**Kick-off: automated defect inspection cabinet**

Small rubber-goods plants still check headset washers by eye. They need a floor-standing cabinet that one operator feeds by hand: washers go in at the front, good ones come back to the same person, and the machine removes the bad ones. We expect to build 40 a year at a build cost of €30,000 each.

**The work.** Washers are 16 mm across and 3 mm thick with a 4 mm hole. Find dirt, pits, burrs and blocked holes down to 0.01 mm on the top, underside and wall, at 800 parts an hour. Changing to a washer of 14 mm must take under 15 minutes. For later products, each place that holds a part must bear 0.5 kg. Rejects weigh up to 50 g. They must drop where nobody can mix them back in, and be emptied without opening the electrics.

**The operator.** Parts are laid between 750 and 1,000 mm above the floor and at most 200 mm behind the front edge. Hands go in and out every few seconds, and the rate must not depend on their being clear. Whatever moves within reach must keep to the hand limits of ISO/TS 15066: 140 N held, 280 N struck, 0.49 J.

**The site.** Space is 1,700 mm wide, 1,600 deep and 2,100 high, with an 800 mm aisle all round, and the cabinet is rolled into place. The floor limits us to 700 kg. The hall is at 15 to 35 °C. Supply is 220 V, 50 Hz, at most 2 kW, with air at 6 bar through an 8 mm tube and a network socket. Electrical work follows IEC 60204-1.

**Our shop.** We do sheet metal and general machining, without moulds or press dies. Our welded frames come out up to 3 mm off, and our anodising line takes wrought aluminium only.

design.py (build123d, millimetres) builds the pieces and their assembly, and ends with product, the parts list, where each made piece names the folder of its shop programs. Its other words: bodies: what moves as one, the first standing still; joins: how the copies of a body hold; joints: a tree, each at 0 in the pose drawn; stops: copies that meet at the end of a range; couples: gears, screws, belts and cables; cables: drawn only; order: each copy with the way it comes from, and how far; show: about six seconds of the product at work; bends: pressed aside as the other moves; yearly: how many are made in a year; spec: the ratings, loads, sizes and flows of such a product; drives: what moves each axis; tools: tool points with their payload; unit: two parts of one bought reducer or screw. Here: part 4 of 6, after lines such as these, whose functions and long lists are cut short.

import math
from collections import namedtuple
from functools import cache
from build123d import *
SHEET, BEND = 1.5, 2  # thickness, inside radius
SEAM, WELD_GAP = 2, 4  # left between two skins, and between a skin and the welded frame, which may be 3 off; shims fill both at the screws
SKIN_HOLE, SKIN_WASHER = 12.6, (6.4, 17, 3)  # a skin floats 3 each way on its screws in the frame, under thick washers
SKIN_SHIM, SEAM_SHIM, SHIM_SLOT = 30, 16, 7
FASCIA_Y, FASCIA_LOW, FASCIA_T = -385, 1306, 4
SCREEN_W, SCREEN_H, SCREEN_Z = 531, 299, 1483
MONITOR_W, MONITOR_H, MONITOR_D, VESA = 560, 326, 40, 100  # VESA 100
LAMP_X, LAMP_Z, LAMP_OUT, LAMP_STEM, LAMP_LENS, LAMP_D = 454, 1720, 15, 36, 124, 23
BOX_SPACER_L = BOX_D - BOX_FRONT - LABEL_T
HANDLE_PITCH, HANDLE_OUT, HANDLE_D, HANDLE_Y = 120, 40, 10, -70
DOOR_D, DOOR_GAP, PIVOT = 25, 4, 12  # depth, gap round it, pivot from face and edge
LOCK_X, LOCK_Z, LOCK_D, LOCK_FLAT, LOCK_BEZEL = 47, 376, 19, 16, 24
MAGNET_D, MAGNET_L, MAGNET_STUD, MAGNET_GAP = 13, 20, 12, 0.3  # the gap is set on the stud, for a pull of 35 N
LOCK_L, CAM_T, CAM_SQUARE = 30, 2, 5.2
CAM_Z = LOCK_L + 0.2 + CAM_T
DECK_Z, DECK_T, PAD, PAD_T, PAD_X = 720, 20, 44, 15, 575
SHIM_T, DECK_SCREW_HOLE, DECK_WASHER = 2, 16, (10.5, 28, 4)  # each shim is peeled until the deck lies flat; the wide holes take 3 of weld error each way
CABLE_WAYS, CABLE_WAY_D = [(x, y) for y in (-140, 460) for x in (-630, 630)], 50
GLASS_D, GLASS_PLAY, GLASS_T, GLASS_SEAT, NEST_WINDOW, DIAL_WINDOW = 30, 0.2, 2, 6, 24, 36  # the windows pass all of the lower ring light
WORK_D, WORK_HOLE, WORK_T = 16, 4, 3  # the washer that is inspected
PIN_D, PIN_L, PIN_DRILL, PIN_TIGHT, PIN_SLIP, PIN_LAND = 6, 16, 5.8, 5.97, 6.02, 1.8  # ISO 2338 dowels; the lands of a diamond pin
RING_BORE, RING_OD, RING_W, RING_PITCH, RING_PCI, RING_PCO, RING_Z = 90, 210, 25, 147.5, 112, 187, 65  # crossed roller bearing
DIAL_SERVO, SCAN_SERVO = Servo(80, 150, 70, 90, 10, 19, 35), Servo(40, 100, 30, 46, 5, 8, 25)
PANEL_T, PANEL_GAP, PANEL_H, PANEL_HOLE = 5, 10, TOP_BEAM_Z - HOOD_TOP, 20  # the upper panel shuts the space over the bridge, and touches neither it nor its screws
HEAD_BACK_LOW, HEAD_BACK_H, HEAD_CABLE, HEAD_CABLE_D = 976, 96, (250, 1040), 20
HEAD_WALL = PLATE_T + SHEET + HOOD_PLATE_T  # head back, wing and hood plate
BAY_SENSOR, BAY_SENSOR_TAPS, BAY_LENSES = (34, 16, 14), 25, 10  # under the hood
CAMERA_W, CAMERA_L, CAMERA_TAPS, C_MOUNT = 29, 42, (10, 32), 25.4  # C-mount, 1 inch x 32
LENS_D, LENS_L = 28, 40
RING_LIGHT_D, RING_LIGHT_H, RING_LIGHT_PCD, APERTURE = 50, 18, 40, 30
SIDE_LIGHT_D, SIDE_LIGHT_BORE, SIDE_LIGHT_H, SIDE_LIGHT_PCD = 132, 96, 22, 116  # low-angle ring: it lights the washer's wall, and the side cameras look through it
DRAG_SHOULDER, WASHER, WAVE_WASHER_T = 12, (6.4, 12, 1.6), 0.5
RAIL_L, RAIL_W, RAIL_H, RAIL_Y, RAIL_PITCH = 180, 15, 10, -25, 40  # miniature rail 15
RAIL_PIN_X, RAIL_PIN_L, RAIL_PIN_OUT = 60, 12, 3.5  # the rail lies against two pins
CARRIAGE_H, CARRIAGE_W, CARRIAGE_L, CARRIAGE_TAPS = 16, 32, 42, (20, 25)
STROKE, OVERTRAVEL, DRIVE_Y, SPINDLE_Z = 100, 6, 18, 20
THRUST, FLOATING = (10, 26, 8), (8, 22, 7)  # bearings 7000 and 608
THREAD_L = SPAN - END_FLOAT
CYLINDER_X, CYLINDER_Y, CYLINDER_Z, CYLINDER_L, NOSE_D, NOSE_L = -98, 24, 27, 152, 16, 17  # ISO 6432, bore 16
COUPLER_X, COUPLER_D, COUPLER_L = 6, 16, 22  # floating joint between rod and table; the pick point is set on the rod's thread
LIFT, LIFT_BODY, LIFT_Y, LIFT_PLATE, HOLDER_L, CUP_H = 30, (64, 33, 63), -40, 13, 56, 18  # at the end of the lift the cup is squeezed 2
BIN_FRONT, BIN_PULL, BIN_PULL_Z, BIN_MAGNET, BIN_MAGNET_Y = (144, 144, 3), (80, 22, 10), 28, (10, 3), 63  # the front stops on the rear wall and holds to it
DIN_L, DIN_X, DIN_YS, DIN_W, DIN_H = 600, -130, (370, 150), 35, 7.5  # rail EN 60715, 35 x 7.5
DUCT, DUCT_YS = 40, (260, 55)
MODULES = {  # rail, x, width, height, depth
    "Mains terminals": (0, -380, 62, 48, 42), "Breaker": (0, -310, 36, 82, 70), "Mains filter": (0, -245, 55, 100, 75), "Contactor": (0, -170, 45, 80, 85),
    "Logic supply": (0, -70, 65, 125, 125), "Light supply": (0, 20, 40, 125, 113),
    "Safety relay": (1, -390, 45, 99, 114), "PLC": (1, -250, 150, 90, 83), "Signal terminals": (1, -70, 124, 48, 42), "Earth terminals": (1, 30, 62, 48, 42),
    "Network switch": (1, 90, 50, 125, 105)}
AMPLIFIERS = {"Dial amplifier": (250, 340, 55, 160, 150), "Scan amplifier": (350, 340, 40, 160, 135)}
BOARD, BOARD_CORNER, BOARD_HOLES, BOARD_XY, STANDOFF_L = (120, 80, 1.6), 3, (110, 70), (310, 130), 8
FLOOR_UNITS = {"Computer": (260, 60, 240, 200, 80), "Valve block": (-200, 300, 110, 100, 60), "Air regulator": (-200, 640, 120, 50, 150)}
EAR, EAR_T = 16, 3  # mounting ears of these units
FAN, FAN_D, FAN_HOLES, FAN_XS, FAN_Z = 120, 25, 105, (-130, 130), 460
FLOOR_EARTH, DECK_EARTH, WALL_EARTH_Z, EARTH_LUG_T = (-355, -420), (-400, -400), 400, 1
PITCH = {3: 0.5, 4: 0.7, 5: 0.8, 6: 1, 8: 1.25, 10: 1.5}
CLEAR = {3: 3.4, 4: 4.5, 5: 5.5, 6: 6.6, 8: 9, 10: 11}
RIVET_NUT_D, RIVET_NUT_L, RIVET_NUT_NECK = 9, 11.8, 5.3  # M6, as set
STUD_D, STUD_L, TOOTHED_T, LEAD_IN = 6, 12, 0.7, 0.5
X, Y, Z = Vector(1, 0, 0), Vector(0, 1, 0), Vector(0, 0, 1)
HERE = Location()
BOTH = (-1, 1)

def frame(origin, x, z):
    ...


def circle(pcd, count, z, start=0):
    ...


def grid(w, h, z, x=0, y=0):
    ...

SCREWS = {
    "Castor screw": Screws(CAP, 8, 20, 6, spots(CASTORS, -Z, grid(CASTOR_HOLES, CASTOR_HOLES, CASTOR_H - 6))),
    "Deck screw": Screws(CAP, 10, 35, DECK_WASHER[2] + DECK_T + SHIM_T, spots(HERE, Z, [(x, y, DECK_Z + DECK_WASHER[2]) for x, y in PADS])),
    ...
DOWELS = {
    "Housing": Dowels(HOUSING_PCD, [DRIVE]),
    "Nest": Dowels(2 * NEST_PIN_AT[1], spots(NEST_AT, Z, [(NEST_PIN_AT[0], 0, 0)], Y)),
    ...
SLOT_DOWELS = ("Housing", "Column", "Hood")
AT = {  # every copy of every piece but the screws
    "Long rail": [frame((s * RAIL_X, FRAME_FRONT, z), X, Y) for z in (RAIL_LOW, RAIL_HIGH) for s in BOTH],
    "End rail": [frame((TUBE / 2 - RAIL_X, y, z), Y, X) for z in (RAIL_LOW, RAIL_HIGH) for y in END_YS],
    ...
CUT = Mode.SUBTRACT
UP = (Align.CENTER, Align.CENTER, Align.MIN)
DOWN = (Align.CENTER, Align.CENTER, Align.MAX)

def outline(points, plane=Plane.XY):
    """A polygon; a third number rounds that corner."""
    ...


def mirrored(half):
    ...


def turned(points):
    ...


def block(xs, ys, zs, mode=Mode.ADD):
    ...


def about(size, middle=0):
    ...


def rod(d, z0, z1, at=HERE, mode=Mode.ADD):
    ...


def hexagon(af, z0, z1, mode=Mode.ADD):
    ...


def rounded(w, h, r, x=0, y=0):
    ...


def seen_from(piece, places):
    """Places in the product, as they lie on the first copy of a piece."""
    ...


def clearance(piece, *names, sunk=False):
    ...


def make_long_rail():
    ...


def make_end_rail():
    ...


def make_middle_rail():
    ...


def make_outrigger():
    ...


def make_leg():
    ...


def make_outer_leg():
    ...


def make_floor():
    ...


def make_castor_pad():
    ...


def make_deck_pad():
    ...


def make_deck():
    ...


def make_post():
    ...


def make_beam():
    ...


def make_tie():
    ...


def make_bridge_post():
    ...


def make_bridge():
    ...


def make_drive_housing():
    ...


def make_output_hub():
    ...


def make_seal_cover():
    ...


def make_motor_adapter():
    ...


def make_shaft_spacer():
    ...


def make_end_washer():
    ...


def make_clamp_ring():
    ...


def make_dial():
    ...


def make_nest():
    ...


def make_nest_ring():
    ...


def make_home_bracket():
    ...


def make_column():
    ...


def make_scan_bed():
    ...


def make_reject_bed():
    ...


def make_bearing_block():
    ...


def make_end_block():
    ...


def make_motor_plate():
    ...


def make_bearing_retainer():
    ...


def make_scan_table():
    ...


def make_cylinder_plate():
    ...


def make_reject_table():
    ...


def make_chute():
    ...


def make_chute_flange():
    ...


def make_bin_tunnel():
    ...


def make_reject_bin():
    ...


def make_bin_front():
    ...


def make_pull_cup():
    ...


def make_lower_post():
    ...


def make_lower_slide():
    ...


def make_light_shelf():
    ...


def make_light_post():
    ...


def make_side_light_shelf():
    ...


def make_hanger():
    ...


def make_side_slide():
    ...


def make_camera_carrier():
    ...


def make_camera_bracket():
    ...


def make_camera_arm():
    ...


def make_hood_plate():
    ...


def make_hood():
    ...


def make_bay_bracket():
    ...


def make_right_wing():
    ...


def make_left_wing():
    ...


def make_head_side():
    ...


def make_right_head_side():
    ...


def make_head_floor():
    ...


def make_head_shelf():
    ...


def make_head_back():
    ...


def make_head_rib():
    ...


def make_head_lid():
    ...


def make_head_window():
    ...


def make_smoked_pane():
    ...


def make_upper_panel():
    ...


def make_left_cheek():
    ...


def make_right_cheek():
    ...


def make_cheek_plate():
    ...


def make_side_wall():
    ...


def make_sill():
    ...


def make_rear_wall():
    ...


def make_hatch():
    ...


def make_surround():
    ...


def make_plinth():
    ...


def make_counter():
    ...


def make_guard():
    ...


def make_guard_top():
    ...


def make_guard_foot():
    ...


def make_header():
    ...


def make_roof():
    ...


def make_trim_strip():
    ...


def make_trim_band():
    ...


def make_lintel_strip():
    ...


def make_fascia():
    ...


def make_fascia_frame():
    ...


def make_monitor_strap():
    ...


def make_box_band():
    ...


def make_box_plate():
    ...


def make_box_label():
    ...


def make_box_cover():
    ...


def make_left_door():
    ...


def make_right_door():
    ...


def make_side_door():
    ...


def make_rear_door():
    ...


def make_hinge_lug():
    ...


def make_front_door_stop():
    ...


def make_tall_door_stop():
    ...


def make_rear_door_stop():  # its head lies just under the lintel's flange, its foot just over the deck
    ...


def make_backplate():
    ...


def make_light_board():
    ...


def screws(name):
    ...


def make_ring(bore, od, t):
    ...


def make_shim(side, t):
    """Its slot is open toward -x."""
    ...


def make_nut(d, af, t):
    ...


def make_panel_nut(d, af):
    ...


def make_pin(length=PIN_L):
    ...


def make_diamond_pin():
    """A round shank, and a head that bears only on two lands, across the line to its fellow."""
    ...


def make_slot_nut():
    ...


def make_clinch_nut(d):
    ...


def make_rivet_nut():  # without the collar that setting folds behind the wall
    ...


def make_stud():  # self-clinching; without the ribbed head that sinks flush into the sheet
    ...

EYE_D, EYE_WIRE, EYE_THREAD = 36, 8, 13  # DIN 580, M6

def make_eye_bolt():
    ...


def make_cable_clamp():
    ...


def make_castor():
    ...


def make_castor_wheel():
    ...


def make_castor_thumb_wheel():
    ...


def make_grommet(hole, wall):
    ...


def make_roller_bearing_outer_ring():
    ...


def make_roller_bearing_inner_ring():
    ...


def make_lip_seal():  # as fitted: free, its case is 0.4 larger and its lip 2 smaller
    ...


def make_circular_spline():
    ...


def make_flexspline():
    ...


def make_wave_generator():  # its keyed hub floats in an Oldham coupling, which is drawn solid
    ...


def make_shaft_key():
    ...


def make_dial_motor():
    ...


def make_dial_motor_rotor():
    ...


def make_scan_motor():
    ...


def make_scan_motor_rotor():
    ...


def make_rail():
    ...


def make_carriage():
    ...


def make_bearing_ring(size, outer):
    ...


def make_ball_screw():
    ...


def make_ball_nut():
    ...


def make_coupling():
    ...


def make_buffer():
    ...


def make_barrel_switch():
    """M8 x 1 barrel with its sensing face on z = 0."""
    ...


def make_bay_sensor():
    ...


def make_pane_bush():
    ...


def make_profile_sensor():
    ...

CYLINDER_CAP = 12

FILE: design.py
@cache
def make_transfer_cylinder():
    with BuildPart() as part:
        turned([(0, -CYLINDER_L), (10, -CYLINDER_L, 0.5), (10, CYLINDER_CAP - CYLINDER_L), (8.65, CYLINDER_CAP - CYLINDER_L), (8.65, -CYLINDER_CAP), (10, -CYLINDER_CAP), (10, 0, 0.5), (NOSE_D / 2, 0),
                (NOSE_D / 2, NOSE_L, 0.9), (3.05, NOSE_L), (3.05, -CYLINDER_CAP), (8, -CYLINDER_CAP), (8, CYLINDER_CAP - CYLINDER_L), (0, CYLINDER_CAP - CYLINDER_L)])
        for z in (-CYLINDER_CAP / 2, CYLINDER_CAP / 2 - CYLINDER_L):
            rod(8, 9, 15, frame((0, 0, z), Z, X))  # flow controls
        for z in (-26, 26 - CYLINDER_L):
            block(about(7), (8.3, 13), about(22, z))  # reed switches
    return part.part


@cache
def make_transfer_rod():
    low = CYLINDER_CAP - CYLINDER_L
    with BuildPart() as part:
        turned([(0, low), (7.95, low), (7.95, -CYLINDER_CAP - STROKE), (3, -CYLINDER_CAP - STROKE), (3, 38, 0.6), (0, 38)])
    return part.part


@cache
def make_floating_joint():  # the ball and slide inside it are drawn solid
    with BuildPart() as part:
        turned([(0, -10), (3, -10, 0.6), (3, 0), (COUPLER_D / 2, 0, 0.5), (COUPLER_D / 2, COUPLER_L - 9, 1), (0, COUPLER_L - 9)])
        hexagon(10, COUPLER_L - 9, COUPLER_L)
        rod(6, COUPLER_L - 8, COUPLER_L, mode=CUT)
    return part.part


GUIDE_RODS = [Pos(s * 23, 0) for s in BOTH]


@cache
def make_lift_cylinder():
    with BuildPart() as part:
        extrude(outline(rounded(*LIFT_BODY[:2], 3)), LIFT_BODY[2])
        rod(16, 8, 55, mode=CUT)
        rod(8.1, 0, 8, mode=CUT)
        rod(10.1, 0, LIFT_BODY[2], GUIDE_RODS, CUT)
        for z in (8, 55):
            rod(8, 0, 6, frame((0, -LIFT_BODY[1] / 2, z), X, -Y))  # flow controls
        clearance("Lift cylinder", "Lifter screw")
    return part.part


@cache
def make_lift_slider():
    with BuildPart() as part:
        extrude(outline(rounded(62, 25, 3), Plane.XY.offset(-LIFT_PLATE)), 8)
        rod(10, -5, LIFT_BODY[2], GUIDE_RODS)
        rod(8, -5, 55)
        rod(15.9, 8 + LIFT, 55)
        rod(6, -LIFT_PLATE, -5, mode=CUT)
    return part.part


@cache
def make_cup_holder():
    with BuildPart() as part:
        rod(6, 0, 7)
        hexagon(12, -16, 0)
        rod(9, -16, -HOLDER_L)
        rod(8, 4, 14, frame((0, 0, -9), X, -Y))  # vacuum port
        rod(2.5, -9, -HOLDER_L, mode=CUT)
        rod(2.5, 0, 14, frame((0, 0, -9), X, -Y), CUT)
        rod(5, 6 - HOLDER_L, -HOLDER_L, mode=CUT)
    return part.part


@cache
def make_vacuum_cup():
    """Two lips: it draws on the washer's face, and not through its hole."""
    outer, inner = WORK_D / 2 - 2, WORK_HOLE / 2 + 2
    with BuildPart() as part:
        turned([(1.1, 4.5), (2.5, 4.5), (2.5, 0), (4, 0), (4, -7), (6.9, -10), (4.6, -13), (outer, -CUP_H), (outer - 0.5, -CUP_H), (3.6, -13.5), (2, -13.5), (inner + 0.5, -CUP_H),
                (inner, -CUP_H), (1.2, -13.5), (0, -13.5), (0, -12.5), (3.8, -12.5), (5.7, -10), (1.1, -7)])
        rod(1, -12, -13.5, [Pos(p) for p in circle(5.6, 3, 0)], CUT)
    return part.part


@cache
def make_camera():
    """It looks toward -z from its lens flange; the mounting face is toward -x."""
    with BuildPart() as part:
        extrude(outline(rounded(CAMERA_W, CAMERA_W, 2)), CAMERA_L)
        block(about(16), about(14), (CAMERA_L, CAMERA_L + 6))  # screw-locked network plug
        rod(C_MOUNT, 0, 5, mode=CUT)
        rod(3, 0, 5, [frame((-CAMERA_W / 2, 0, z), Y, X) for z in CAMERA_TAPS], CUT)
    return part.part


@cache
def make_lens():
    r = LENS_D / 2
    with BuildPart() as part:
        turned([(0, 4), (C_MOUNT / 2, 4), (C_MOUNT / 2, 0), (r, 0), (r, -12), (r - 1, -12), (r - 1, -16), (r, -16), (r, -28), (r - 1, -28), (r - 1, -32), (r, -32), (r, -LENS_L, 0.5), (r - 3, -LENS_L), (r - 4, 3 - LENS_L), (0, 2 - LENS_L)])
    return part.part


@cache
def make_ring_light():
    """It is screwed by its back on z = 0; the LEDs lie in the conical face toward +z."""
    r = RING_LIGHT_D / 2
    with BuildPart() as part:
        turned([(APERTURE / 2, 0), (r, 0, 0.5), (r, RING_LIGHT_H, 0.5), (r - 2, RING_LIGHT_H), (APERTURE / 2, RING_LIGHT_H - 5)])
        rod(3, 0, 10, [Pos(p) for p in circle(RING_LIGHT_PCD, 2, 0, 90)], CUT)
    return part.part


@cache
def make_side_light():
    """It is screwed by its back on z = 0; the LEDs lie in the steep cone and shine inward."""
    r, bore = SIDE_LIGHT_D / 2, SIDE_LIGHT_BORE / 2
    with BuildPart() as part:
        turned([(bore, 0), (r, 0, 0.5), (r, SIDE_LIGHT_H, 0.5), (r - 6, SIDE_LIGHT_H), (bore, 2)])
        rod(3, 0, 7, [Pos(p) for p in circle(SIDE_LIGHT_PCD, 4, 0)], CUT)
    return part.part


@cache
def make_clamp_knob():
    with BuildPart() as part:
        turned([(0, -16), (3, -16, 0.6), (3, 0), (6, 0), (6, 10), (12, 10, 0.6), (12, 15, 0.6), (0, 15)])
    return part.part


@cache
def make_nest_glass():
    with BuildPart() as part:
        rod(GLASS_D, 0, GLASS_T)
    return part.part


@cache
def make_monitor():
    with BuildPart() as part:
        extrude(outline(rounded(MONITOR_W, MONITOR_H, 4), Plane.XZ), -MONITOR_D)
        extrude(outline(rounded(SCREEN_W, SCREEN_H, 1), Plane.XZ), SHEET + FASCIA_T - 1)
        rod(4, 0, -12, seen_from("Monitor", SCREWS["Monitor screw"].spots), CUT)
    return part.part


LAMP_AXIS = frame((0, 0, LAMP_OUT), X, Y)


@cache
def make_lamp_foot():
    with BuildPart() as part:
        rod(18, -15, LAMP_STEM, LAMP_AXIS)
        rod(16, 0, LAMP_OUT)
        rod(12, -9, 0)
    return part.part


@cache
def make_lamp_lens():
    with BuildPart() as part:
        rod(LAMP_D, LAMP_STEM, LAMP_STEM + LAMP_LENS, LAMP_AXIS)
        fillet(part.edges().filter_by(GeomType.CIRCLE), 2)
    return part.part


def barrel(bezel_h, depth=36):
    """A 22 mm panel fitting, IEC 60947-5-1: bezel, M22 x 1 barrel and the contacts behind it."""
    turned([(0, -depth), (9.5, -depth), (9.5, -16), (11, -16), (11, 0), (14.75, 0), (14.75, bezel_h, 1), (0, bezel_h)])


@cache
def make_button_barrel():
    with BuildPart() as part:
        barrel(6)
        rod(21, 1, 6, mode=CUT)
    return part.part


@cache
def make_button_cap():
    with BuildPart() as part:
        turned([(0, 1), (10.4, 1), (10.4, 7, 0.8), (0, 7)])
    return part.part


@cache
def make_selector():
    with BuildPart() as part:
        barrel(8)
        with Locations(Pos(0, 0, 8) * Rot(0, 0, 35)):
            Box(7, 26, 13, align=UP)
    return part.part


STOP_TRAVEL = 5


@cache
def make_stop_barrel():
    with BuildPart() as part:
        barrel(11)
        rod(12.1, 0, 11, mode=CUT)
        rod(16.1, -STOP_TRAVEL - 4, 0, mode=CUT)
    return part.part


@cache
def make_stop_button():
    with BuildPart() as part:
        revolve(outline([(0, -4), (8, -4), (8, 0), (6, 0), (6, 17), (20, 17), (20, 30, 5), (0, 33)], Plane.XZ), Axis.Z)
    return part.part


@cache
def make_isolator():
    with BuildPart() as part:
        barrel(3, 60)
        extrude(outline(rounded(64, 64, 6)), 5)
        rod(46, 5, 14)
        block(about(12), about(54), (14, 32))
    return part.part


@cache
def make_mains_inlet():
    with BuildPart() as part:
        barrel(16, 24)
        rod(19, 2, 16, mode=CUT)
        rod(2.5, 2, 13, [Pos(p) for p in circle(10, 3, 0, 90)])
        block(about(2.5), (8, 10), (2, 15))  # key
    return part.part


@cache
def make_air_inlet():
    with BuildPart() as part:
        rod(22, -12, 0)
        hexagon(27, 0, 6)
        turned([(0, 6), (12, 6), (12, 26, 4), (0, 26)])
        rod(8, -12, 26, mode=CUT)
    return part.part


@cache
def make_data_socket(w, h):
    with BuildPart() as part:
        barrel(4, 24)
        block(about(w), about(h), (-8, 4), CUT)
    return part.part


@cache
def make_hatch_handle():
    half, out = HANDLE_PITCH / 2, HANDLE_OUT - HANDLE_D / 2
    with BuildPart() as part:
        with BuildLine(Plane.XZ) as bow:
            FilletPolyline((-half, 0), (-half, out), (half, out), (half, 0), radius=15)
        with BuildSketch(Pos(-half, 0)):
            Circle(HANDLE_D / 2)
        sweep(path=bow.line)
        rod(5, 0, 12, [Pos(s * half, 0) for s in BOTH], CUT)
    return part.part


@cache
def make_bin_magnet():
    d, t = BIN_MAGNET
    with BuildPart() as part:
        turned([(0, 0), (d / 2, 0, 0.15), (d / 2, t, 0.15), (0, t)])
    return part.part


@cache
def make_box_spacer():
    with BuildPart() as part:
        hexagon(7, 0, BOX_SPACER_L)
        rod(4, 0, 10, [HERE, Pos(0, 0, BOX_SPACER_L - 10)], CUT)
    return part.part


@cache
def make_shoulder_screw(shoulder):
    with BuildPart() as part:
        turned([(0, -8), (2.5, -8, 0.5), (2.5, 0), (3, 0), (3, shoulder), (5, shoulder), (5, shoulder + 4.5, 0.5), (0, shoulder + 4.5)])
        hexagon(3, shoulder + 2, shoulder + 4.5, CUT)
    return part.part


MAGNET_BACK = DOOR_D - SHEET - MAGNET_GAP - MAGNET_L


@cache
def make_door_magnet():
    tip, face = MAGNET_BACK - MAGNET_STUD, MAGNET_BACK + MAGNET_L
    with BuildPart() as part:
        turned([(0, tip), (2.5, tip), (2.5, MAGNET_BACK), (MAGNET_D / 2, MAGNET_BACK), (MAGNET_D / 2, face, 0.5), (0, face)])
    return part.part


@cache
def make_lock_barrel():
    with BuildPart() as part:
        rod(LOCK_D, -LOCK_L, 0)
        block(about(LOCK_D), about(LOCK_FLAT), (-LOCK_L, 0), Mode.INTERSECT)
        extrude(outline(rounded(LOCK_BEZEL, LOCK_BEZEL, 3)), 2.5)
        rod(13.1, -LOCK_L, 3, mode=CUT)
        rod(15.1, 1, 3, mode=CUT)
    return part.part


@cache
def make_lock_plug():
    with BuildPart() as part:
        rod(13, -LOCK_L - 0.2, 2.5)
        rod(15, 1.1, 2.5)
        block(about(CAM_SQUARE), about(CAM_SQUARE), (-LOCK_L, 0.1 - CAM_Z))
        rod(4, -CAM_Z, 9 - CAM_Z, mode=CUT)
        block(about(7.7), about(2.2), (-13.5, 2.5), CUT)
    return part.part


@cache
def make_lock_cam():
    with BuildPart() as part:
        extrude(outline(rounded(43, 16, 5, 13.5)), CAM_T)
        block(about(CAM_SQUARE + 0.1), about(CAM_SQUARE + 0.1), (0, CAM_T), CUT)
    return part.part


@cache
def make_lock_key():
    with BuildPart() as part:
        extrude(outline(mirrored([(3.75, -13.5), (3.75, 3), (13, 8, 4), (13, 27, 8)]), Plane.XZ), 1, both=True)
        rod(5, -1, 1, frame((0, 0, 21), X, Y), CUT)
    return part.part


@cache
def make_fan():
    with BuildPart() as part:
        extrude(outline(rounded(FAN, FAN, 6)), FAN_D)
        rod(FAN - 4, 0, FAN_D, mode=CUT)
        rod(42, 0, FAN_D)
        with PolarLocations(0, 4, 45):
            Box(FAN / 2, 4, 3, align=(Align.MIN, Align.CENTER, Align.MIN))
        with Locations(*[Rot(0, 0, 360 * k / 7) * Pos(37, 0, 14) * Rot(35, 0, 0) for k in range(7)]):
            Box(36, 26, 1.5)
        rod(4, 0, 12, [Pos(*p) for p in grid(FAN_HOLES, FAN_HOLES, 0)], CUT)
    return part.part


@cache
def make_din_rail():
    with BuildPart() as part:
        extrude(outline(mirrored([(13.5, 0), (13.5, DIN_H - 1), (DIN_W / 2, DIN_H - 1), (DIN_W / 2, DIN_H), (12.5, DIN_H), (12.5, 1)]), Plane.YZ), DIN_L / 2, both=True)
        clearance("DIN rail", "DIN rail screw")
    return part.part


@cache
def make_cable_duct():
    with BuildPart() as part:
        extrude(outline(mirrored([(DUCT / 2, 0), (DUCT / 2, DUCT), (DUCT / 2 - 2, DUCT), (DUCT / 2 - 2, 2)]), Plane.YZ), DIN_L / 2, both=True)
        with Locations((0, 0, 10)):
            with GridLocations(20, 1, 29, 1):
                Box(8, DUCT, DUCT, align=UP, mode=CUT)
        clearance("Cable duct", "Duct screw")
    return part.part


@cache
def make_module(name):
    """A device that clips on the rail's lips, with a shoulder of terminals above and below."""
    # Its insulated terminals are drawn as one with its case
    w, h, d = MODULES[name][2:]
    shoulder = min(14, h / 4)
    with BuildPart() as part:
        extrude(outline(mirrored([(DIN_W / 2, 0), (DIN_W / 2, -1), (DIN_W / 2 - 0.6, -1), (DIN_W / 2, -3), (h / 2, -3), (h / 2, d - 18), (h / 2 - shoulder, d - 18), (h / 2 - shoulder, d)]), Plane.YZ), w / 2, both=True)
        rod(4, 0, -5, [Pos((k - (w // 12 - 1) / 2) * 12, s * (h - shoulder) / 2, d - 18) for k in range(w // 12) for s in BOTH], CUT)
    return part.part


def eared(name, w, h, screw):
    block(about(min(w, 60)), about(h + 2 * EAR), (0, EAR_T))
    clearance(name, screw)


@cache
def make_amplifier(name):
    w, h, d = AMPLIFIERS[name][2:]
    with BuildPart() as part:
        Box(w, h, d - 12, align=UP)
        for y in (-50, 0, 50):
            block(about(16), about(36, y), (0, d))  # mains and motor, encoder and control plugs
        for z in range(10, 60, 10):
            block((w / 2 - 12, w / 2), about(h), about(6, z), CUT)
        eared(name, w, h, "Amplifier screw")
    return part.part


@cache
def make_computer():
    w, h, d = FLOOR_UNITS["Computer"][2:]
    with BuildPart() as part:
        Box(w, h, d, align=UP)
        with Locations((0, 0, d)):
            with GridLocations(14, 1, 16, 1):
                Box(9, h, 16, align=DOWN, mode=CUT)
        eared("Computer", w, h, "Unit screw")
    return part.part


@cache
def make_valve_block():
    w, h, d = FLOOR_UNITS["Valve block"][2:]
    with BuildPart() as part:
        Box(w, h, 24, align=UP)
        with GridLocations(26, 1, 4, 1):  # two 5/2 valves, the ejector with its vacuum switch, the dump valve
            Box(18, h - 8, d, align=UP)
        eared("Valve block", w, h, "Unit screw")
    return part.part


@cache
def make_air_regulator():
    w, h, d = FLOOR_UNITS["Air regulator"][2:]
    with BuildPart() as part:
        block(about(w), (h / 2 - EAR_T, h / 2), (0, d - 30))
        block(about(w), about(h), (d - 70, d - 30))
        rod(38, 16, d, Pos(-28, 0))  # bowl and knob
        rod(40, 0, 14, frame((28, -h / 2, d - 50), X, -Y))  # gauge
        eared("Air regulator", w, h, "Unit screw")
    return part.part


@cache
def make_earth_lug():
    with BuildPart() as part:
        rod(12, 0, EARTH_LUG_T)
        block(about(6), (0, 20), (0, EARTH_LUG_T))
        block(about(6), (10, 20), (0, 5))
        rod(6.4, 0, EARTH_LUG_T, mode=CUT)
    return part.part


if __name__ == "__main__":
    assembly = Compound(children=[
        *[at * make_long_rail() for at in AT["Long rail"]],  # Long rail
        *[at * make_end_rail() for at in AT["End rail"]],  # End rail
        *[at * make_middle_rail() for at in AT["Middle rail"]],  # Middle rail
        *[at * make_outrigger() for at in AT["Outrigger"]],  # Outrigger
        *[at * make_leg() for at in AT["Leg"]],  # Leg
        *[at * make_outer_leg() for at in AT["Outer leg"]],  # Outer leg
        AT["Floor"][0] * make_floor(),  # Floor-1
        *[at * make_castor_pad() for at in AT["Castor pad"]],  # Castor pad
        *[at * make_deck_pad() for at in AT["Deck pad"]],  # Deck pad
        *[at * make_ring(CLEAR[10], PAD - 4, SHIM_T) for at in AT["Deck shim"]],  # Deck shim
        *[at * make_ring(*DECK_WASHER) for at in AT["Deck washer"]],  # Deck washer
        *[at * make_rivet_nut() for at in AT["Rivet nut"]],  # Rivet nut
        *[at * make_castor() for at in AT["Castor"]],  # Castor
        *[at * make_castor_wheel() for at in AT["Castor wheel"]],  # Castor wheel
        *[at * make_castor_thumb_wheel() for at in AT["Castor thumb wheel"]],  # Castor thumb wheel
        AT["Deck"][0] * make_deck(),  # Deck-1
        *[at * make_grommet(CABLE_WAY_D, DECK_T) for at in AT["Grommet"]],  # Grommet
        *[at * make_post() for at in AT["Post"]],  # Post
        *[at * make_beam() for at in AT["Beam"]],  # Beam
        *[at * make_tie() for at in AT["Tie"]],  # Tie
        *[at * make_bridge_post() for at in AT["Bridge post"]],  # Bridge post
        AT["Bridge"][0] * make_bridge(),  # Bridge-1
        *[at * make_pin() for at in AT["Bridge pin"]],  # Bridge pin
        *[at * make_diamond_pin() for at in AT["Bridge diamond pin"]],  # Bridge diamond pin
        *[at * make_pin() for at in AT["Hood pin"]],  # Hood pin
        *[at * make_slot_nut() for at in AT["Slot nut"]],  # Slot nut
        *[at * make_clinch_nut(5) for at in AT["Clinch nut"]],  # Clinch nut
        *[at * make_clinch_nut(5) for at in AT["Hatch nut"]],  # Hatch nut
        *[at * make_clinch_nut(5) for at in AT["Lintel nut"]],  # Lintel nut
        *[at * make_clinch_nut(4) for at in AT["Hood nut"]],  # Hood nut
        *[at * make_clinch_nut(4) for at in AT["Backplate nut"]],  # Backplate nut
        *[at * make_ring(*SKIN_WASHER) for at in AT["Skin washer"]],  # Skin washer
        *[at * make_shim(SKIN_SHIM, WELD_GAP) for at in AT["Skin shim"]],  # Skin shim
        *[at * make_shim(SEAM_SHIM, SEAM) for at in AT["Seam shim"]],  # Seam shim
        AT["Drive housing"][0] * make_drive_housing(),  # Drive housing-1
        *[at * make_pin() for at in AT["Housing pin"]],  # Housing pin
        AT["Roller bearing outer ring"][0] * make_roller_bearing_outer_ring(),  # Roller bearing outer ring-1
        AT["Roller bearing inner ring"][0] * make_roller_bearing_inner_ring(),  # Roller bearing inner ring-1
        AT["Output hub"][0] * make_output_hub(),  # Output hub-1
        AT["Seal cover"][0] * make_seal_cover(),  # Seal cover-1
        AT["Lip seal"][0] * make_lip_seal(),  # Lip seal-1
        AT["Circular spline"][0] * make_circular_spline(),  # Circular spline-1
        AT["Flexspline"][0] * make_flexspline(),  # Flexspline-1
        AT["Wave generator"][0] * make_wave_generator(),  # Wave generator-1
        AT["Clamp ring"][0] * make_clamp_ring(),  # Clamp ring-1
        AT["Motor adapter"][0] * make_motor_adapter(),  # Motor adapter-1
        AT["Dial motor"][0] * make_dial_motor(),  # Dial motor-1
        AT["Dial motor rotor"][0] * make_dial_motor_rotor(),  # Dial motor rotor-1
        AT["Shaft spacer"][0] * make_shaft_spacer(),  # Shaft spacer-1
        AT["Shaft key"][0] * make_shaft_key(),  # Shaft key-1
        AT["End washer"][0] * make_end_washer(),  # End washer-1
        AT["Dial"][0] * make_dial(),  # Dial-1
        AT["Dial pin"][0] * make_pin(),  # Dial pin-1
        *[at * make_nest() for at in AT["Nest"]],  # Nest
        *[at * make_nest_glass() for at in AT["Nest glass"]],  # Nest glass
        *[at * make_nest_ring() for at in AT["Nest ring"]],  # Nest ring
        *[at * make_pin() for at in AT["Nest pin"]],  # Nest pin
        *[at * make_diamond_pin() for at in AT["Nest diamond pin"]],  # Nest diamond pin
        *[at * make_ring(WORK_HOLE, WORK_D, WORK_T) for at in AT["Rubber washer"]],  # Rubber washer
        AT["Home bracket"][0] * make_home_bracket(),  # Home bracket-1
        *[at * make_barrel_switch() for at in AT["Proximity switch"]],  # Proximity switch
        *[at * make_nut(8, 13, 4) for at in AT["Switch nut"]],  # Switch nut
        *[at * make_ring(6.4, 11, TOOTHED_T) for at in AT["Toothed washer"]],  # Toothed washer
        *[at * make_column() for at in AT["Column"]],  # Column
        *[at * make_pin() for at in AT["Column pin"]],  # Column pin
        *[at * make_pin() for at in AT["Bed pin"]],  # Bed pin
        *[at * make_diamond_pin() for at in AT["Bed diamond pin"]],  # Bed diamond pin
        *[at * make_pin() for at in AT["Block pin"]],  # Block pin
        *[at * make_diamond_pin() for at in AT["Block diamond pin"]],  # Block diamond pin
        AT["Cylinder pin"][0] * make_pin(),  # Cylinder pin-1
        AT["Cylinder diamond pin"][0] * make_diamond_pin(),  # Cylinder diamond pin-1
        *[at * make_pin(RAIL_PIN_L) for at in AT["Rail pin"]],  # Rail pin
        *[at * make_cable_clamp() for at in AT["Cable clamp"]],  # Cable clamp
        AT["Scan bed"][0] * make_scan_bed(),  # Scan bed-1
        AT["Reject bed"][0] * make_reject_bed(),  # Reject bed-1
        *[at * make_rail() for at in AT["Rail"]],  # Rail
        *[at * make_carriage() for at in AT["Carriage"]],  # Carriage
        AT["Bearing block"][0] * make_bearing_block(),  # Bearing block-1
        *[at * make_bearing_ring(THRUST, True) for at in AT["Thrust bearing outer ring"]],  # Thrust bearing outer ring
        *[at * make_bearing_ring(THRUST, False) for at in AT["Thrust bearing inner ring"]],  # Thrust bearing inner ring
        AT["Bearing retainer"][0] * make_bearing_retainer(),  # Bearing retainer-1
        AT["Lock nut"][0] * make_nut(THRUST[0], 14, 8),  # Lock nut-1
        AT["Ball screw"][0] * make_ball_screw(),  # Ball screw-1
        AT["Ball nut"][0] * make_ball_nut(),  # Ball nut-1
        AT["Scan table"][0] * make_scan_table(),  # Scan table-1
        AT["End block"][0] * make_end_block(),  # End block-1
        AT["End bearing outer ring"][0] * make_bearing_ring(FLOATING, True),  # End bearing outer ring-1
        AT["End bearing inner ring"][0] * make_bearing_ring(FLOATING, False),  # End bearing inner ring-1
        *[at * make_buffer() for at in AT["Buffer"]],  # Buffer
        AT["Coupling"][0] * make_coupling(),  # Coupling-1
        AT["Motor plate"][0] * make_motor_plate(),  # Motor plate-1
        AT["Scan motor"][0] * make_scan_motor(),  # Scan motor-1
        AT["Scan motor rotor"][0] * make_scan_motor_rotor(),  # Scan motor rotor-1
        AT["Profile sensor"][0] * make_profile_sensor(),  # Profile sensor-1
        AT["Cylinder plate"][0] * make_cylinder_plate(),  # Cylinder plate-1
        AT["Transfer cylinder"][0] * make_transfer_cylinder(),  # Transfer cylinder-1
        AT["Transfer rod"][0] * make_transfer_rod(),  # Transfer rod-1
        AT["Nose nut"][0] * make_nut(NOSE_D, 22, 6),  # Nose nut-1
        AT["Rod nut"][0] * make_nut(6, 10, 3.2),  # Rod nut-1
        AT["Floating joint"][0] * make_floating_joint(),  # Floating joint-1
        AT["Reject table"][0] * make_reject_table(),  # Reject table-1
        AT["Lift cylinder"][0] * make_lift_cylinder(),  # Lift cylinder-1
        AT["Lift slider"][0] * make_lift_slider(),  # Lift slider-1
        AT["Cup holder"][0] * make_cup_holder(),  # Cup holder-1
        AT["Vacuum cup"][0] * make_vacuum_cup(),  # Vacuum cup-1
        AT["Chute"][0] * make_chute(),  # Chute-1
        AT["Chute flange"][0] * make_chute_flange(),  # Chute flange-1
        AT["Bin tunnel"][0] * make_bin_tunnel(),  # Bin tunnel-1
        AT["Reject bin"][0] * make_reject_bin(),  # Reject bin-1
        AT["Bin front"][0] * make_bin_front(),  # Bin front-1
        AT["Pull cup"][0] * make_pull_cup(),  # Pull cup-1
        AT["Bin lock barrel"][0] * make_lock_barrel(),  # Bin lock barrel-1
        AT["Bin lock plug"][0] * make_lock_plug(),  # Bin lock plug-1
        AT["Bin lock key"][0] * make_lock_key(),  # Bin lock key-1
        AT["Bin lock cam"][0] * make_lock_cam(),  # Bin lock cam-1
        AT["Bin lock ring"][0] * make_panel_nut(LOCK_D, 22),  # Bin lock ring-1
        *[at * make_bin_magnet() for at in AT["Bin magnet"]],  # Bin magnet
        *[at * make_camera() for at in AT["Camera"]],  # Camera
        *[at * make_lens() for at in AT["Head lens"]],  # Head lens
        *[at * make_lens() for at in AT["Lens"]],  # Lens
        *[at * make_ring_light() for at in AT["Ring light"]],  # Ring light
        AT["Lower post"][0] * make_lower_post(),  # Lower post-1
        AT["Lower slide"][0] * make_lower_slide(),  # Lower slide-1
        AT["Light shelf"][0] * make_light_shelf(),  # Light shelf-1
        *[at * make_pin() for at in AT["Guide pin"]],  # Guide pin
        *[at * make_clamp_knob() for at in AT["Clamp knob"]],  # Clamp knob
        AT["Hanger"][0] * make_hanger(),  # Hanger-1
        AT["Drag screw"][0] * make_shoulder_screw(DRAG_SHOULDER),  # Drag screw-1
        AT["Drag pad"][0] * make_ring(*WASHER),  # Drag pad-1
        AT["Drag washer"][0] * make_ring(*WASHER),  # Drag washer-1
        AT["Wave washer"][0] * make_ring(*WASHER[:2], WAVE_WASHER_T),  # Wave washer-1
        AT["Side slide"][0] * make_side_slide(),  # Side slide-1
        AT["Camera carrier"][0] * make_camera_carrier(),  # Camera carrier-1
        *[at * make_camera_bracket() for at in AT["Camera bracket"]],  # Camera bracket
        AT["Light post"][0] * make_light_post(),  # Light post-1
        AT["Side light shelf"][0] * make_side_light_shelf(),  # Side light shelf-1
        AT["Side light"][0] * make_side_light(),  # Side light-1
        AT["Hood plate"][0] * make_hood_plate(),  # Hood plate-1
        AT["Hood"][0] * make_hood(),  # Hood-1
        AT["Left wing"][0] * make_left_wing(),  # Left wing-1
        AT["Right wing"][0] * make_right_wing(),  # Right wing-1
        *[at * make_head_side() for at in AT["Head side"]],  # Head side
        *[at * make_right_head_side() for at in AT["Right head side"]],  # Right head side
        *[at * make_head_shelf() for at in AT["Head shelf"]],  # Head shelf
        *[at * make_head_floor() for at in AT["Head floor"]],  # Head floor
        *[at * make_head_back() for at in AT["Head back"]],  # Head back
        *[at * make_head_rib() for at in AT["Head rib"]],  # Head rib
        *[at * make_head_lid() for at in AT["Head lid"]],  # Head lid
        *[at * make_head_window() for at in AT["Head window"]],  # Head window
        *[at * make_grommet(HEAD_CABLE_D, HEAD_WALL) for at in AT["Head grommet"]],  # Head grommet
        AT["Bay bracket"][0] * make_bay_bracket(),  # Bay bracket-1
        AT["Bay sensor"][0] * make_bay_sensor(),  # Bay sensor-1
        *[at * make_pane_bush() for at in AT["Pane bush"]],  # Pane bush
        *[at * make_camera_arm() for at in AT["Camera arm"]],  # Camera arm
        AT["Smoked pane"][0] * make_smoked_pane(),  # Smoked pane-1
        AT["Upper panel"][0] * make_upper_panel(),  # Upper panel-1
        *[at * make_grommet(PANEL_HOLE, PANEL_T) for at in AT["Upper panel grommet"]],  # Upper panel grommet
        *[at * make_left_cheek() for at in AT["Left cheek"]],  # Left cheek
        *[at * make_right_cheek() for at in AT["Right cheek"]],  # Right cheek
        *[at * make_cheek_plate() for at in AT["Cheek plate"]],  # Cheek plate
        *[at * make_stud() for at in AT["Hook stud"]],  # Hook stud
        *[at * make_trim_strip() for at in AT["Trim strip"]],  # Trim strip
        *[at * make_side_wall() for at in AT["Side wall"]],  # Side wall
        *[at * make_sill() for at in AT["Sill"]],  # Sill
        AT["Rear wall"][0] * make_rear_wall(),  # Rear wall-1
        AT["Hatch"][0] * make_hatch(),  # Hatch-1
        AT["Hatch handle"][0] * make_hatch_handle(),  # Hatch handle-1
        AT["Surround"][0] * make_surround(),  # Surround-1
        AT["Plinth"][0] * make_plinth(),  # Plinth-1
        AT["Lintel strip"][0] * make_lintel_strip(),  # Lintel strip-1
        AT["Trim band"][0] * make_trim_band(),  # Trim band-1
        AT["Counter"][0] * make_counter(),  # Counter-1
        AT["Guard"][0] * make_guard(),  # Guard-1
        AT["Guard top"][0] * make_guard_top(),  # Guard top-1
        *[at * make_guard_foot() for at in AT["Guard foot"]],  # Guard foot
        AT["Header"][0] * make_header(),  # Header-1
        AT["Roof"][0] * make_roof(),  # Roof-1
        AT["Fascia"][0] * make_fascia(),  # Fascia-1
        AT["Fascia frame"][0] * make_fascia_frame(),  # Fascia frame-1
        AT["Monitor"][0] * make_monitor(),  # Monitor-1
        AT["Monitor strap"][0] * make_monitor_strap(),  # Monitor strap-1
        AT["Lamp foot"][0] * make_lamp_foot(),  # Lamp foot-1
        AT["Lamp lens"][0] * make_lamp_lens(),  # Lamp lens-1
        AT["Box band"][0] * make_box_band(),  # Box band-1
        AT["Box plate"][0] * make_box_plate(),  # Box plate-1
        AT["Box label"][0] * make_box_label(),  # Box label-1
        AT["Box cover"][0] * make_box_cover(),  # Box cover-1
        *[at * make_box_spacer() for at in AT["Box spacer"]],  # Box spacer
        AT["Selector"][0] * make_selector(),  # Selector-1
        *[at * make_button_barrel() for at in AT["Button barrel"]],  # Button barrel
        AT["Start button"][0] * make_button_cap(),  # Start button-1
        AT["Pause button"][0] * make_button_cap(),  # Pause button-1
        AT["Reset button"][0] * make_button_cap(),  # Reset button-1
        AT["Light button"][0] * make_button_cap(),  # Light button-1
        AT["Stop barrel"][0] * make_stop_barrel(),  # Stop barrel-1
        AT["Stop button"][0] * make_stop_button(),  # Stop button-1
        *[at * make_panel_nut(22, 26) for at in AT["Panel nut"]],  # Panel nut
        AT["Lamp nut"][0] * make_panel_nut(12, 16),  # Lamp nut-1
        AT["Left door"][0] * make_left_door(),  # Left door-1
        AT["Right door"][0] * make_right_door(),  # Right door-1
        *[at * make_side_door() for at in AT["Side door"]],  # Side door
        *[at * make_rear_door() for at in AT["Rear door"]],  # Rear door
        AT["Keeper stud"][0] * make_stud(),  # Keeper stud-1
        *[at * make_eye_bolt() for at in AT["Eye bolt"]],  # Eye bolt
        *[at * make_hinge_lug() for at in AT["Hinge lug"]],  # Hinge lug
        *[at * make_shoulder_screw(DOOR_GAP + SHEET + 0.5) for at in AT["Pivot screw"]],  # Pivot screw
        *[at * make_ring(6.2, 12, DOOR_GAP) for at in AT["Pivot washer"]],  # Pivot washer

        AT["Front door stop"][0] * make_front_door_stop(),  # Front door stop-1
        *[at * make_tall_door_stop() for at in AT["Tall door stop"]],  # Tall door stop
        AT["Rear door stop"][0] * make_rear_door_stop(),  # Rear door stop-1
        *[at * make_door_magnet() for at in AT["Door magnet"]],  # Door magnet
        *[at * make_nut(5, 8, 2.5) for at in AT["Magnet nut"]],  # Magnet nut
        *[at * make_barrel_switch() for at in AT["Door switch"]],  # Door switch
        AT["Lock barrel"][0] * make_lock_barrel(),  # Lock barrel-1
        AT["Lock plug"][0] * make_lock_plug(),  # Lock plug-1
        AT["Lock key"][0] * make_lock_key(),  # Lock key-1
        AT["Lock cam"][0] * make_lock_cam(),  # Lock cam-1
        AT["Lock ring"][0] * make_panel_nut(LOCK_D, 22),  # Lock ring-1
        AT["Backplate"][0] * make_backplate(),  # Backplate-1
        *[at * make_din_rail() for at in AT["DIN rail"]],  # DIN rail
        *[at * make_cable_duct() for at in AT["Cable duct"]],  # Cable duct
        AT["Mains terminals"][0] * make_module("Mains terminals"),  # Mains terminals-1
        AT["Breaker"][0] * make_module("Breaker"),  # Breaker-1
        AT["Mains filter"][0] * make_module("Mains filter"),  # Mains filter-1
        AT["Contactor"][0] * make_module("Contactor"),  # Contactor-1
        AT["Logic supply"][0] * make_module("Logic supply"),  # Logic supply-1
        AT["Light supply"][0] * make_module("Light supply"),  # Light supply-1
        AT["Safety relay"][0] * make_module("Safety relay"),  # Safety relay-1
        AT["PLC"][0] * make_module("PLC"),  # PLC-1
        AT["Signal terminals"][0] * make_module("Signal terminals"),  # Signal terminals-1
        AT["Earth terminals"][0] * make_module("Earth terminals"),  # Earth terminals-1
        AT["Network switch"][0] * make_module("Network switch"),  # Network switch-1
        AT["Dial amplifier"][0] * make_amplifier("Dial amplifier"),  # Dial amplifier-1
        AT["Scan amplifier"][0] * make_amplifier("Scan amplifier"),  # Scan amplifier-1
        AT["Computer"][0] * make_computer(),  # Computer-1
        AT["Valve block"][0] * make_valve_block(),  # Valve block-1
        AT["Air regulator"][0] * make_air_regulator(),  # Air regulator-1
        AT["Light board"][0] * make_light_board(),  # Light board-1
        *[at * make_ring(3, 4.2, STANDOFF_L) for at in AT["Board standoff"]],  # Board standoff
        *[at * make_fan() for at in AT["Fan"]],  # Fan
        AT["Isolator"][0] * make_isolator(),  # Isolator-1
        AT["Mains inlet"][0] * make_mains_inlet(),  # Mains inlet-1
        AT["Air inlet"][0] * make_air_inlet(),  # Air inlet-1
        AT["Network socket"][0] * make_data_socket(12, 10),  # Network socket-1
        AT["USB socket"][0] * make_data_socket(12.5, 5),  # USB socket-1
        *[at * make_stud() for at in AT["Earth stud"]],  # Earth stud
        *[at * make_earth_lug() for at in AT["Earth lug"]],  # Earth lug
        *[at * make_nut(6, 10, 5.2) for at in AT["Earth nut"]],  # Earth nut
        *screws("Castor screw"),  # Castor screw
        *screws("Deck screw"),  # Deck screw
        *screws("Post screw"),  # Post screw
        *screws("Beam screw"),  # Beam screw
        *screws("Tie screw"),  # Tie screw
        *screws("Bridge foot screw"),  # Bridge foot screw
        *screws("Bridge screw"),  # Bridge screw
        *screws("Housing screw"),  # Housing screw
        *screws("Outer ring screw"),  # Outer ring screw
        *screws("Hub screw"),  # Hub screw
        *screws("Cover screw"),  # Cover screw
        *screws("Spline screw"),  # Spline screw
        *screws("Flexspline screw"),  # Flexspline screw
        *screws("Adapter screw"),  # Adapter screw
        *screws("Dial motor screw"),  # Dial motor screw
        *screws("Shaft screw"),  # Shaft screw
        *screws("Dial screw"),  # Dial screw
        *screws("Nest screw"),  # Nest screw
        *screws("Home flag"),  # Home flag
        *screws("Home screw"),  # Home screw
        *screws("Column screw"),  # Column screw
        *screws("Cable clamp screw"),  # Cable clamp screw
        *screws("Bed screw"),  # Bed screw
        *screws("Rail screw"),  # Rail screw
        *screws("Block screw"),  # Block screw
        *screws("Retainer screw"),  # Retainer screw
        *screws("Scan motor screw"),  # Scan motor screw
        *screws("Ball nut screw"),  # Ball nut screw
        *screws("Scan table screw"),  # Scan table screw
        *screws("Sensor screw"),  # Sensor screw
        *screws("Cylinder plate screw"),  # Cylinder plate screw
        *screws("Reject table screw"),  # Reject table screw
        *screws("Lifter screw"),  # Lifter screw
        *screws("Chute screw"),  # Chute screw
        *screws("Lower post screw"),  # Lower post screw
        *screws("Shelf screw"),  # Shelf screw
        *screws("Lower light screw"),  # Lower light screw
        *screws("Lower camera screw"),  # Lower camera screw
        *screws("Head light screw"),  # Head light screw
        *screws("Head camera screw"),  # Head camera screw
        *screws("Side camera screw"),  # Side camera screw
        *screws("Bracket screw"),  # Bracket screw
        *screws("Light post screw"),  # Light post screw
        *screws("Side shelf screw"),  # Side shelf screw
        *screws("Side light screw"),  # Side light screw
        *screws("Carrier screw"),  # Carrier screw
        *screws("Hanger screw"),  # Hanger screw
        *screws("Head screw"),  # Head screw
        *screws("Arm screw"),  # Arm screw
        *screws("Lid screw"),  # Lid screw
        *screws("Hood screw"),  # Hood screw
        *screws("Bay sensor screw"),  # Bay sensor screw
        *screws("Bay bracket screw"),  # Bay bracket screw
        *screws("Pane screw"),  # Pane screw
        *screws("Pane corner screw"),  # Pane corner screw
        *screws("Upper panel screw"),  # Upper panel screw
        *screws("Guard foot screw"),  # Guard foot screw
        *screws("Guard screw"),  # Guard screw
        *screws("Leg screw"),  # Leg screw
        *screws("Wall screw"),  # Wall screw
        *screws("Surround screw"),  # Surround screw
        *screws("Counter screw"),  # Counter screw
        *screws("Counter side screw"),  # Counter side screw
        *screws("Rear screw"),  # Rear screw
        *screws("Rear deck screw"),  # Rear deck screw
        *screws("Hatch screw"),  # Hatch screw
        *screws("Handle screw"),  # Handle screw
        *screws("Header screw"),  # Header screw
        *screws("Rear top screw"),  # Rear top screw
        *screws("Fascia screw"),  # Fascia screw
        *screws("Monitor screw"),  # Monitor screw
        *screws("Roof screw"),  # Roof screw
        *screws("Lintel screw"),  # Lintel screw
        *screws("Label screw"),  # Label screw
        *screws("Box cover screw"),  # Box cover screw
        *screws("Cam screw"),  # Cam screw
        *screws("Bin cam screw"),  # Bin cam screw
        *screws("Fan screw"),  # Fan screw
        *screws("Backplate screw"),  # Backplate screw
        *screws("DIN rail screw"),  # DIN rail screw
        *screws("Duct screw"),  # Duct screw
        *screws("Amplifier screw"),  # Amplifier screw
        *screws("Board screw"),  # Board screw
        *screws("Unit screw"),  # Unit screw
        *screws("Earth screw"),  # Earth screw
    ])


# The product

GREY, WHITE, BLACK, BLUE = "#545556 paint", "#e4e3de paint", "#1e1f22 paint", "#4f86cc plastic"
STEEL, MILD, ALU, STAINLESS = "steel DC01", "mild steel S235", "aluminium 6061-T6", "stainless steel 304"
MADE = {
    (MILD, WHITE): ["Long rail", "End rail", "Middle rail", "Outrigger", "Leg", "Outer leg", "Floor", "Castor pad", "Deck pad"],
    (STEEL, WHITE): ["Left cheek", "Right cheek", "Cheek plate", "Side wall", "Sill", "Side door", "Roof", "Hood", "Left wing", "Right wing", "Box band", "Box plate", "Bin tunnel"],
    (STEEL, GREY): ["Surround", "Plinth", "Left door", "Right door", "Rear wall", "Hatch", "Rear door", "Counter", "Guard", "Guard top", "Front door stop", "Tall door stop", "Rear door stop"],
    (STEEL, "#7c7c81 paint"): ["Header"],
    (STEEL, BLACK): ["Fascia frame", "Monitor strap", "Home bracket", "Bay bracket"],
    (MILD, GREY): ["Hinge lug"],
    (ALU, WHITE): ["Head side", "Right head side", "Head floor", "Head shelf", "Head back", "Head rib", "Head lid"],
    (ALU, "aluminium"): ["Deck", "Drive housing", "Seal cover", "Motor adapter"],
    ("aluminium tooling plate", "aluminium"): ["Dial"],  # cast, and sold milled flat on both faces: it keeps every nest in focus
    ("aluminium 6063-T6", "aluminium"): ["Post", "Beam", "Tie"],
    (ALU, "black anodised aluminium"): ["Column", "Scan bed", "Reject bed", "Bearing block", "End block", "Motor plate", "Scan table", "Cylinder plate", "Reject table", "Lower post", "Lower slide",
                                        "Light shelf", "Hanger", "Side slide", "Camera carrier", "Camera bracket", "Camera arm", "Hood plate",
                                        "Bridge", "Bridge post", "Guard foot", "Light post", "Side light shelf", "Upper panel"],
    (ALU, "#1c2a9c anodised aluminium"): ["Nest"],
    ("steel C45", "blackened steel"): ["Output hub", "Shaft spacer", "Clamp ring"],
    (MILD, "blackened steel"): ["End washer", "Bearing retainer"],
    (STAINLESS, "stainless steel"): ["Chute", "Chute flange", "Reject bin", "Bin front", "Pull cup"],
    ("acetal (POM)", "white plastic"): ["Nest ring"],
    ("galvanised steel DX51D", "zinc steel"): ["Backplate"],
    ("acrylic", BLUE): ["Trim strip", "Trim band", "Lintel strip"],
    ("acrylic", "#202124 plastic"): ["Fascia", "Head window", "Box label", "Box cover"],
    ("PET", "#34485a clear"): ["Smoked pane"],
    ("FR4", "green"): ["Light board"]}


def thread(male, d, a, b, pitch=None):
    return {"male": male, "d": d, "pitch": pitch or PITCH[d], "from": list(a), "to": list(b)}


def male(d, z0, z1, pitch=None):
    return [thread(True, d, (0, 0, z0), (0, 0, z1), pitch)]


def female(d, z0, z1, pitch=None, points=((0, 0),)):
    return [thread(False, d, (x, y, z0), (x, y, z1), pitch) for x, y, *_ in map(tuple, points)]


def bought(name, finish, grams, threads=None, material="steel"):
    return {"bought": name, "finish": finish, "material": material, "grams": grams, **({"threads": threads} if threads else {})}


CASTOR = "levelling castor, 102 high, plate 90 x 90, 500 kg"
ROLLER_BEARING = "bolted crossed roller bearing 90 x 210 x 25, static 76.8 kN"
REDUCER = "strain wave reducer, cup component set 32, 100 to 1, 137 N m, Oldham coupling bored 19, boss drilled for 8 M8"
DIAL_MOTOR = "AC servo motor 220 V 750 W, 2.4 N m, 3000 rpm, safety-rated absolute encoder, oil seal"
SCAN_MOTOR_NAME = "AC servo motor 220 V 100 W, 0.32 N m, 3000 rpm, encoder"
BALL_SCREW = f"ball screw and nut 12 x 4, thread {THREAD_L:.0f} long, ends machined to drawing, 8.8 kN"
GUIDE = f"profile rail and carriage miniature 15, tapped from below, {RAIL_L} long, 4.61 kN"
THRUST_NAME = "angular contact ball bearing 7000, 10 x 26 x 8, sealed, matched pair"
TRANSFER = "round air cylinder 16 x 100, 121 N at 6 bar, with flow controls and reed switches"
LIFT_NAME = "guided air cylinder 16 x 30, 121 N at 6 bar, with flow controls and reed switches"
PUSH_BUTTON, STOP_BUTTON = "metal push button 22 mm, momentary, 2 NO, lit 24 V", "mushroom stop switch 22 mm, one-piece, latching, 2 NC"
LOCK_NAME, LAMP_NAME = "cam lock 19 x 30, quarter turn, with key", "LED status lamp 24 V 2 W, three colours, wall foot"
BIN_LOCK_NAME = "cam lock 19 x 30, quarter turn, with a key that fits no other lock of the cabinet"
BARREL, BULKHEAD, SWITCH = male(22, 0, -16, 1), male(22, 0, -12, 1), male(8, 0, -36, 1)
BOUGHT = {
    **{name: {"bought": f"{s.standard} M{s.d}x{s.length}", "finish": "blackened steel"} for name, s in SCREWS.items()},
    **{name: {"bought": f"ISO2338 {PIN_D}x{PIN_L}"} for name in ("Dial pin", "Guide pin", *(f"{name} pin" for name in DOWELS))}, "Rail pin": {"bought": f"ISO2338 {PIN_D}x{RAIL_PIN_L}"},
    **{f"{name} diamond pin": bought(f"diamond locating pin {PIN_D} x {PIN_L}, hardened, shank m6", "ground steel", 3) for name in DOWELS if name not in SLOT_DOWELS},
    "Deck shim": bought("peelable shim 11 x 40, laminated, 2 thick as fitted", "stainless steel", 18, material="stainless steel"),
    "Skin shim": bought(f"slotted peelable shim {SKIN_SHIM} x {SKIN_SHIM} for M6, laminated, {WELD_GAP} thick as fitted", "aluminium", 8, material="aluminium"),
    "Seam shim": bought(f"slotted peelable shim {SEAM_SHIM} x {SEAM_SHIM} for M6, laminated, {SEAM} thick as fitted", "aluminium", 1, material="aluminium"),
    "Skin washer": bought("hardened clamping washer DIN 6340 for M6, 6.4 x 17 x 3", "blackened steel", 4.6),
    "Deck washer": bought("hardened clamping washer DIN 6340 for M10, 10.5 x 28 x 4", "blackened steel", 17),
    "Drag screw": bought("shoulder screw 6 x 12, M5, ISO 7379, with locking patch", "blackened steel", 6, male(5, 0, -8)),
    "Drag pad": {"bought": "NYLON M6"}, "Drag washer": {"bought": "ISO7089 M6"}, "Wave washer": {"bought": "DIN137 M6"},
    "Bin magnet": {"bought": "MAGNET {}x{}".format(*BIN_MAGNET)},
    "Hatch handle": bought("bow handle 120 x 40, M5", "black anodised aluminium", 36, female(5, 0, 12, points=[(s * HANDLE_PITCH / 2, 0) for s in BOTH]), "aluminium"),
    **{name: {"bought": "CLINCH M5"} for name in ("Clinch nut", "Hatch nut", "Lintel nut")}, **{name: {"bought": "CLINCH M4"} for name in ("Hood nut", "Backplate nut")},
    "Board standoff": {"bought": f"STANDOFF M3x{STANDOFF_L}"},
    **{name: {"bought": f"STUD M{STUD_D}x{STUD_L}"} for name in ("Earth stud", "Keeper stud", "Hook stud")},
    "Rod nut": {"bought": "ISO4035 M6"}, "Magnet nut": {"bought": "ISO4035 M5"}, "Earth nut": {"bought": "ISO4032 M6"},
    "Rivet nut": bought("countersunk rivet nut M6, knurled, for a wall of 1.5 to 4", "zinc steel", 3.4, female(6, -RIVET_NUT_NECK, -RIVET_NUT_L)),
    "Eye bolt": bought("lifting eye DIN 580 M6", "zinc steel", 45, male(6, 0, -EYE_THREAD)),
    "Cable clamp": bought("cable clamp with soft insert, four ways of 4 to 5 mm", "black plastic", 6, material="PA6"),
    "Slot nut": bought("T-slot nut for profile, slot 8, M6, steel", "zinc steel", 14, female(6, 1.2, -6.4)),
    "Castor": bought(CASTOR, BLACK, 950, [thread(True, 12, (20, 0, 61.5), (20, 0, 72.5), 1.75)], "aluminium"), "Castor wheel": bought(CASTOR, "#4a4a48 plastic", 110, material="PA6"),
    "Castor thumb wheel": bought(CASTOR, "#b02028 plastic", 30, female(12, 62, 72, 1.75, [(20, 0)]), "PA6"),
    "Grommet": bought("rubber grommet for a hole of 50, plate 20", "black rubber", 12, material="rubber"),
    "Head grommet": bought("rubber sleeve grommet for a hole of 20, wall 30", "black rubber", 5, material="rubber"),
    "Upper panel grommet": bought("rubber grommet for a hole of 20, plate 5", "black rubber", 2, material="rubber"),
    "Pane bush": bought("flanged spacer bush 6.4 x 10 x 6, flange 20", "stainless steel", 5, material="stainless steel"),
    "Toothed washer": bought("toothed lock washer DIN 6797 for M6", "zinc steel", 0.3), "Switch nut": {"bought": "ISO4035 M8x1"},
    "Bay sensor": bought("laser distance sensor class 1, 300 mm, spot 1 mm, taught to a step of 2 mm, 24 V, PNP", "black plastic", 15,
                         female(3, 0, -8, points=[(s * BAY_SENSOR_TAPS / 2, 0) for s in BOTH]), "PBT"),
    "Roller bearing outer ring": bought(ROLLER_BEARING, "ground steel", 3041, material="bearing steel"),
    "Roller bearing inner ring": bought(ROLLER_BEARING, "ground steel", 1859, female(8, RING_W, 0, points=circle(RING_PCI, 12, 0)), "bearing steel"),
    "Lip seal": bought("rotary shaft seal 140 x 160 x 13, type A, nbr", "black rubber", 90, material="rubber NBR"),
    "Circular spline": bought(REDUCER, "grey steel", 445), "Flexspline": bought(REDUCER, "bright steel", 178), "Wave generator": bought(REDUCER, "bright steel", 250),
    "Dial motor": bought(DIAL_MOTOR, BLACK, 2000), "Dial motor rotor": bought(DIAL_MOTOR, "bright steel", 800, female(6, DIAL_SERVO.shaft_l, DIAL_SERVO.shaft_l - 16)),
    "Shaft key": bought("parallel key DIN 6885 A 6 x 6 x 16", "bright steel", 4),
    "Nest glass": bought("coated glass window 30 x 2", "clear", 4, material="glass"),
    "Rubber washer": {**bought("headset washer 16 x 4 x 3, the work", "black rubber", 1, material="rubber"), "prop": True},
    "Proximity switch": bought("inductive proximity switch M8, 2 mm on all metals, 24 V, PNP", "nickel", 14, SWITCH),
    "Door switch": bought("inductive safety switch M8, 2 mm, 24 V, two channels", "yellow plastic", 14, SWITCH),
    "Rail": bought(GUIDE, "ground steel", 190, female(4, 0, 7.5, points=[((k - 1.5) * RAIL_PITCH, 0) for k in range(4)]), "bearing steel"),
    "Carriage": bought(GUIDE, "ground steel", 59, female(3, CARRIAGE_H, CARRIAGE_H - 4, points=grid(*CARRIAGE_TAPS, 0)), "bearing steel"),
    "Thrust bearing outer ring": bought(THRUST_NAME, "ground steel", 14, material="bearing steel"), "Thrust bearing inner ring": bought(THRUST_NAME, "ground steel", 6, material="bearing steel"),
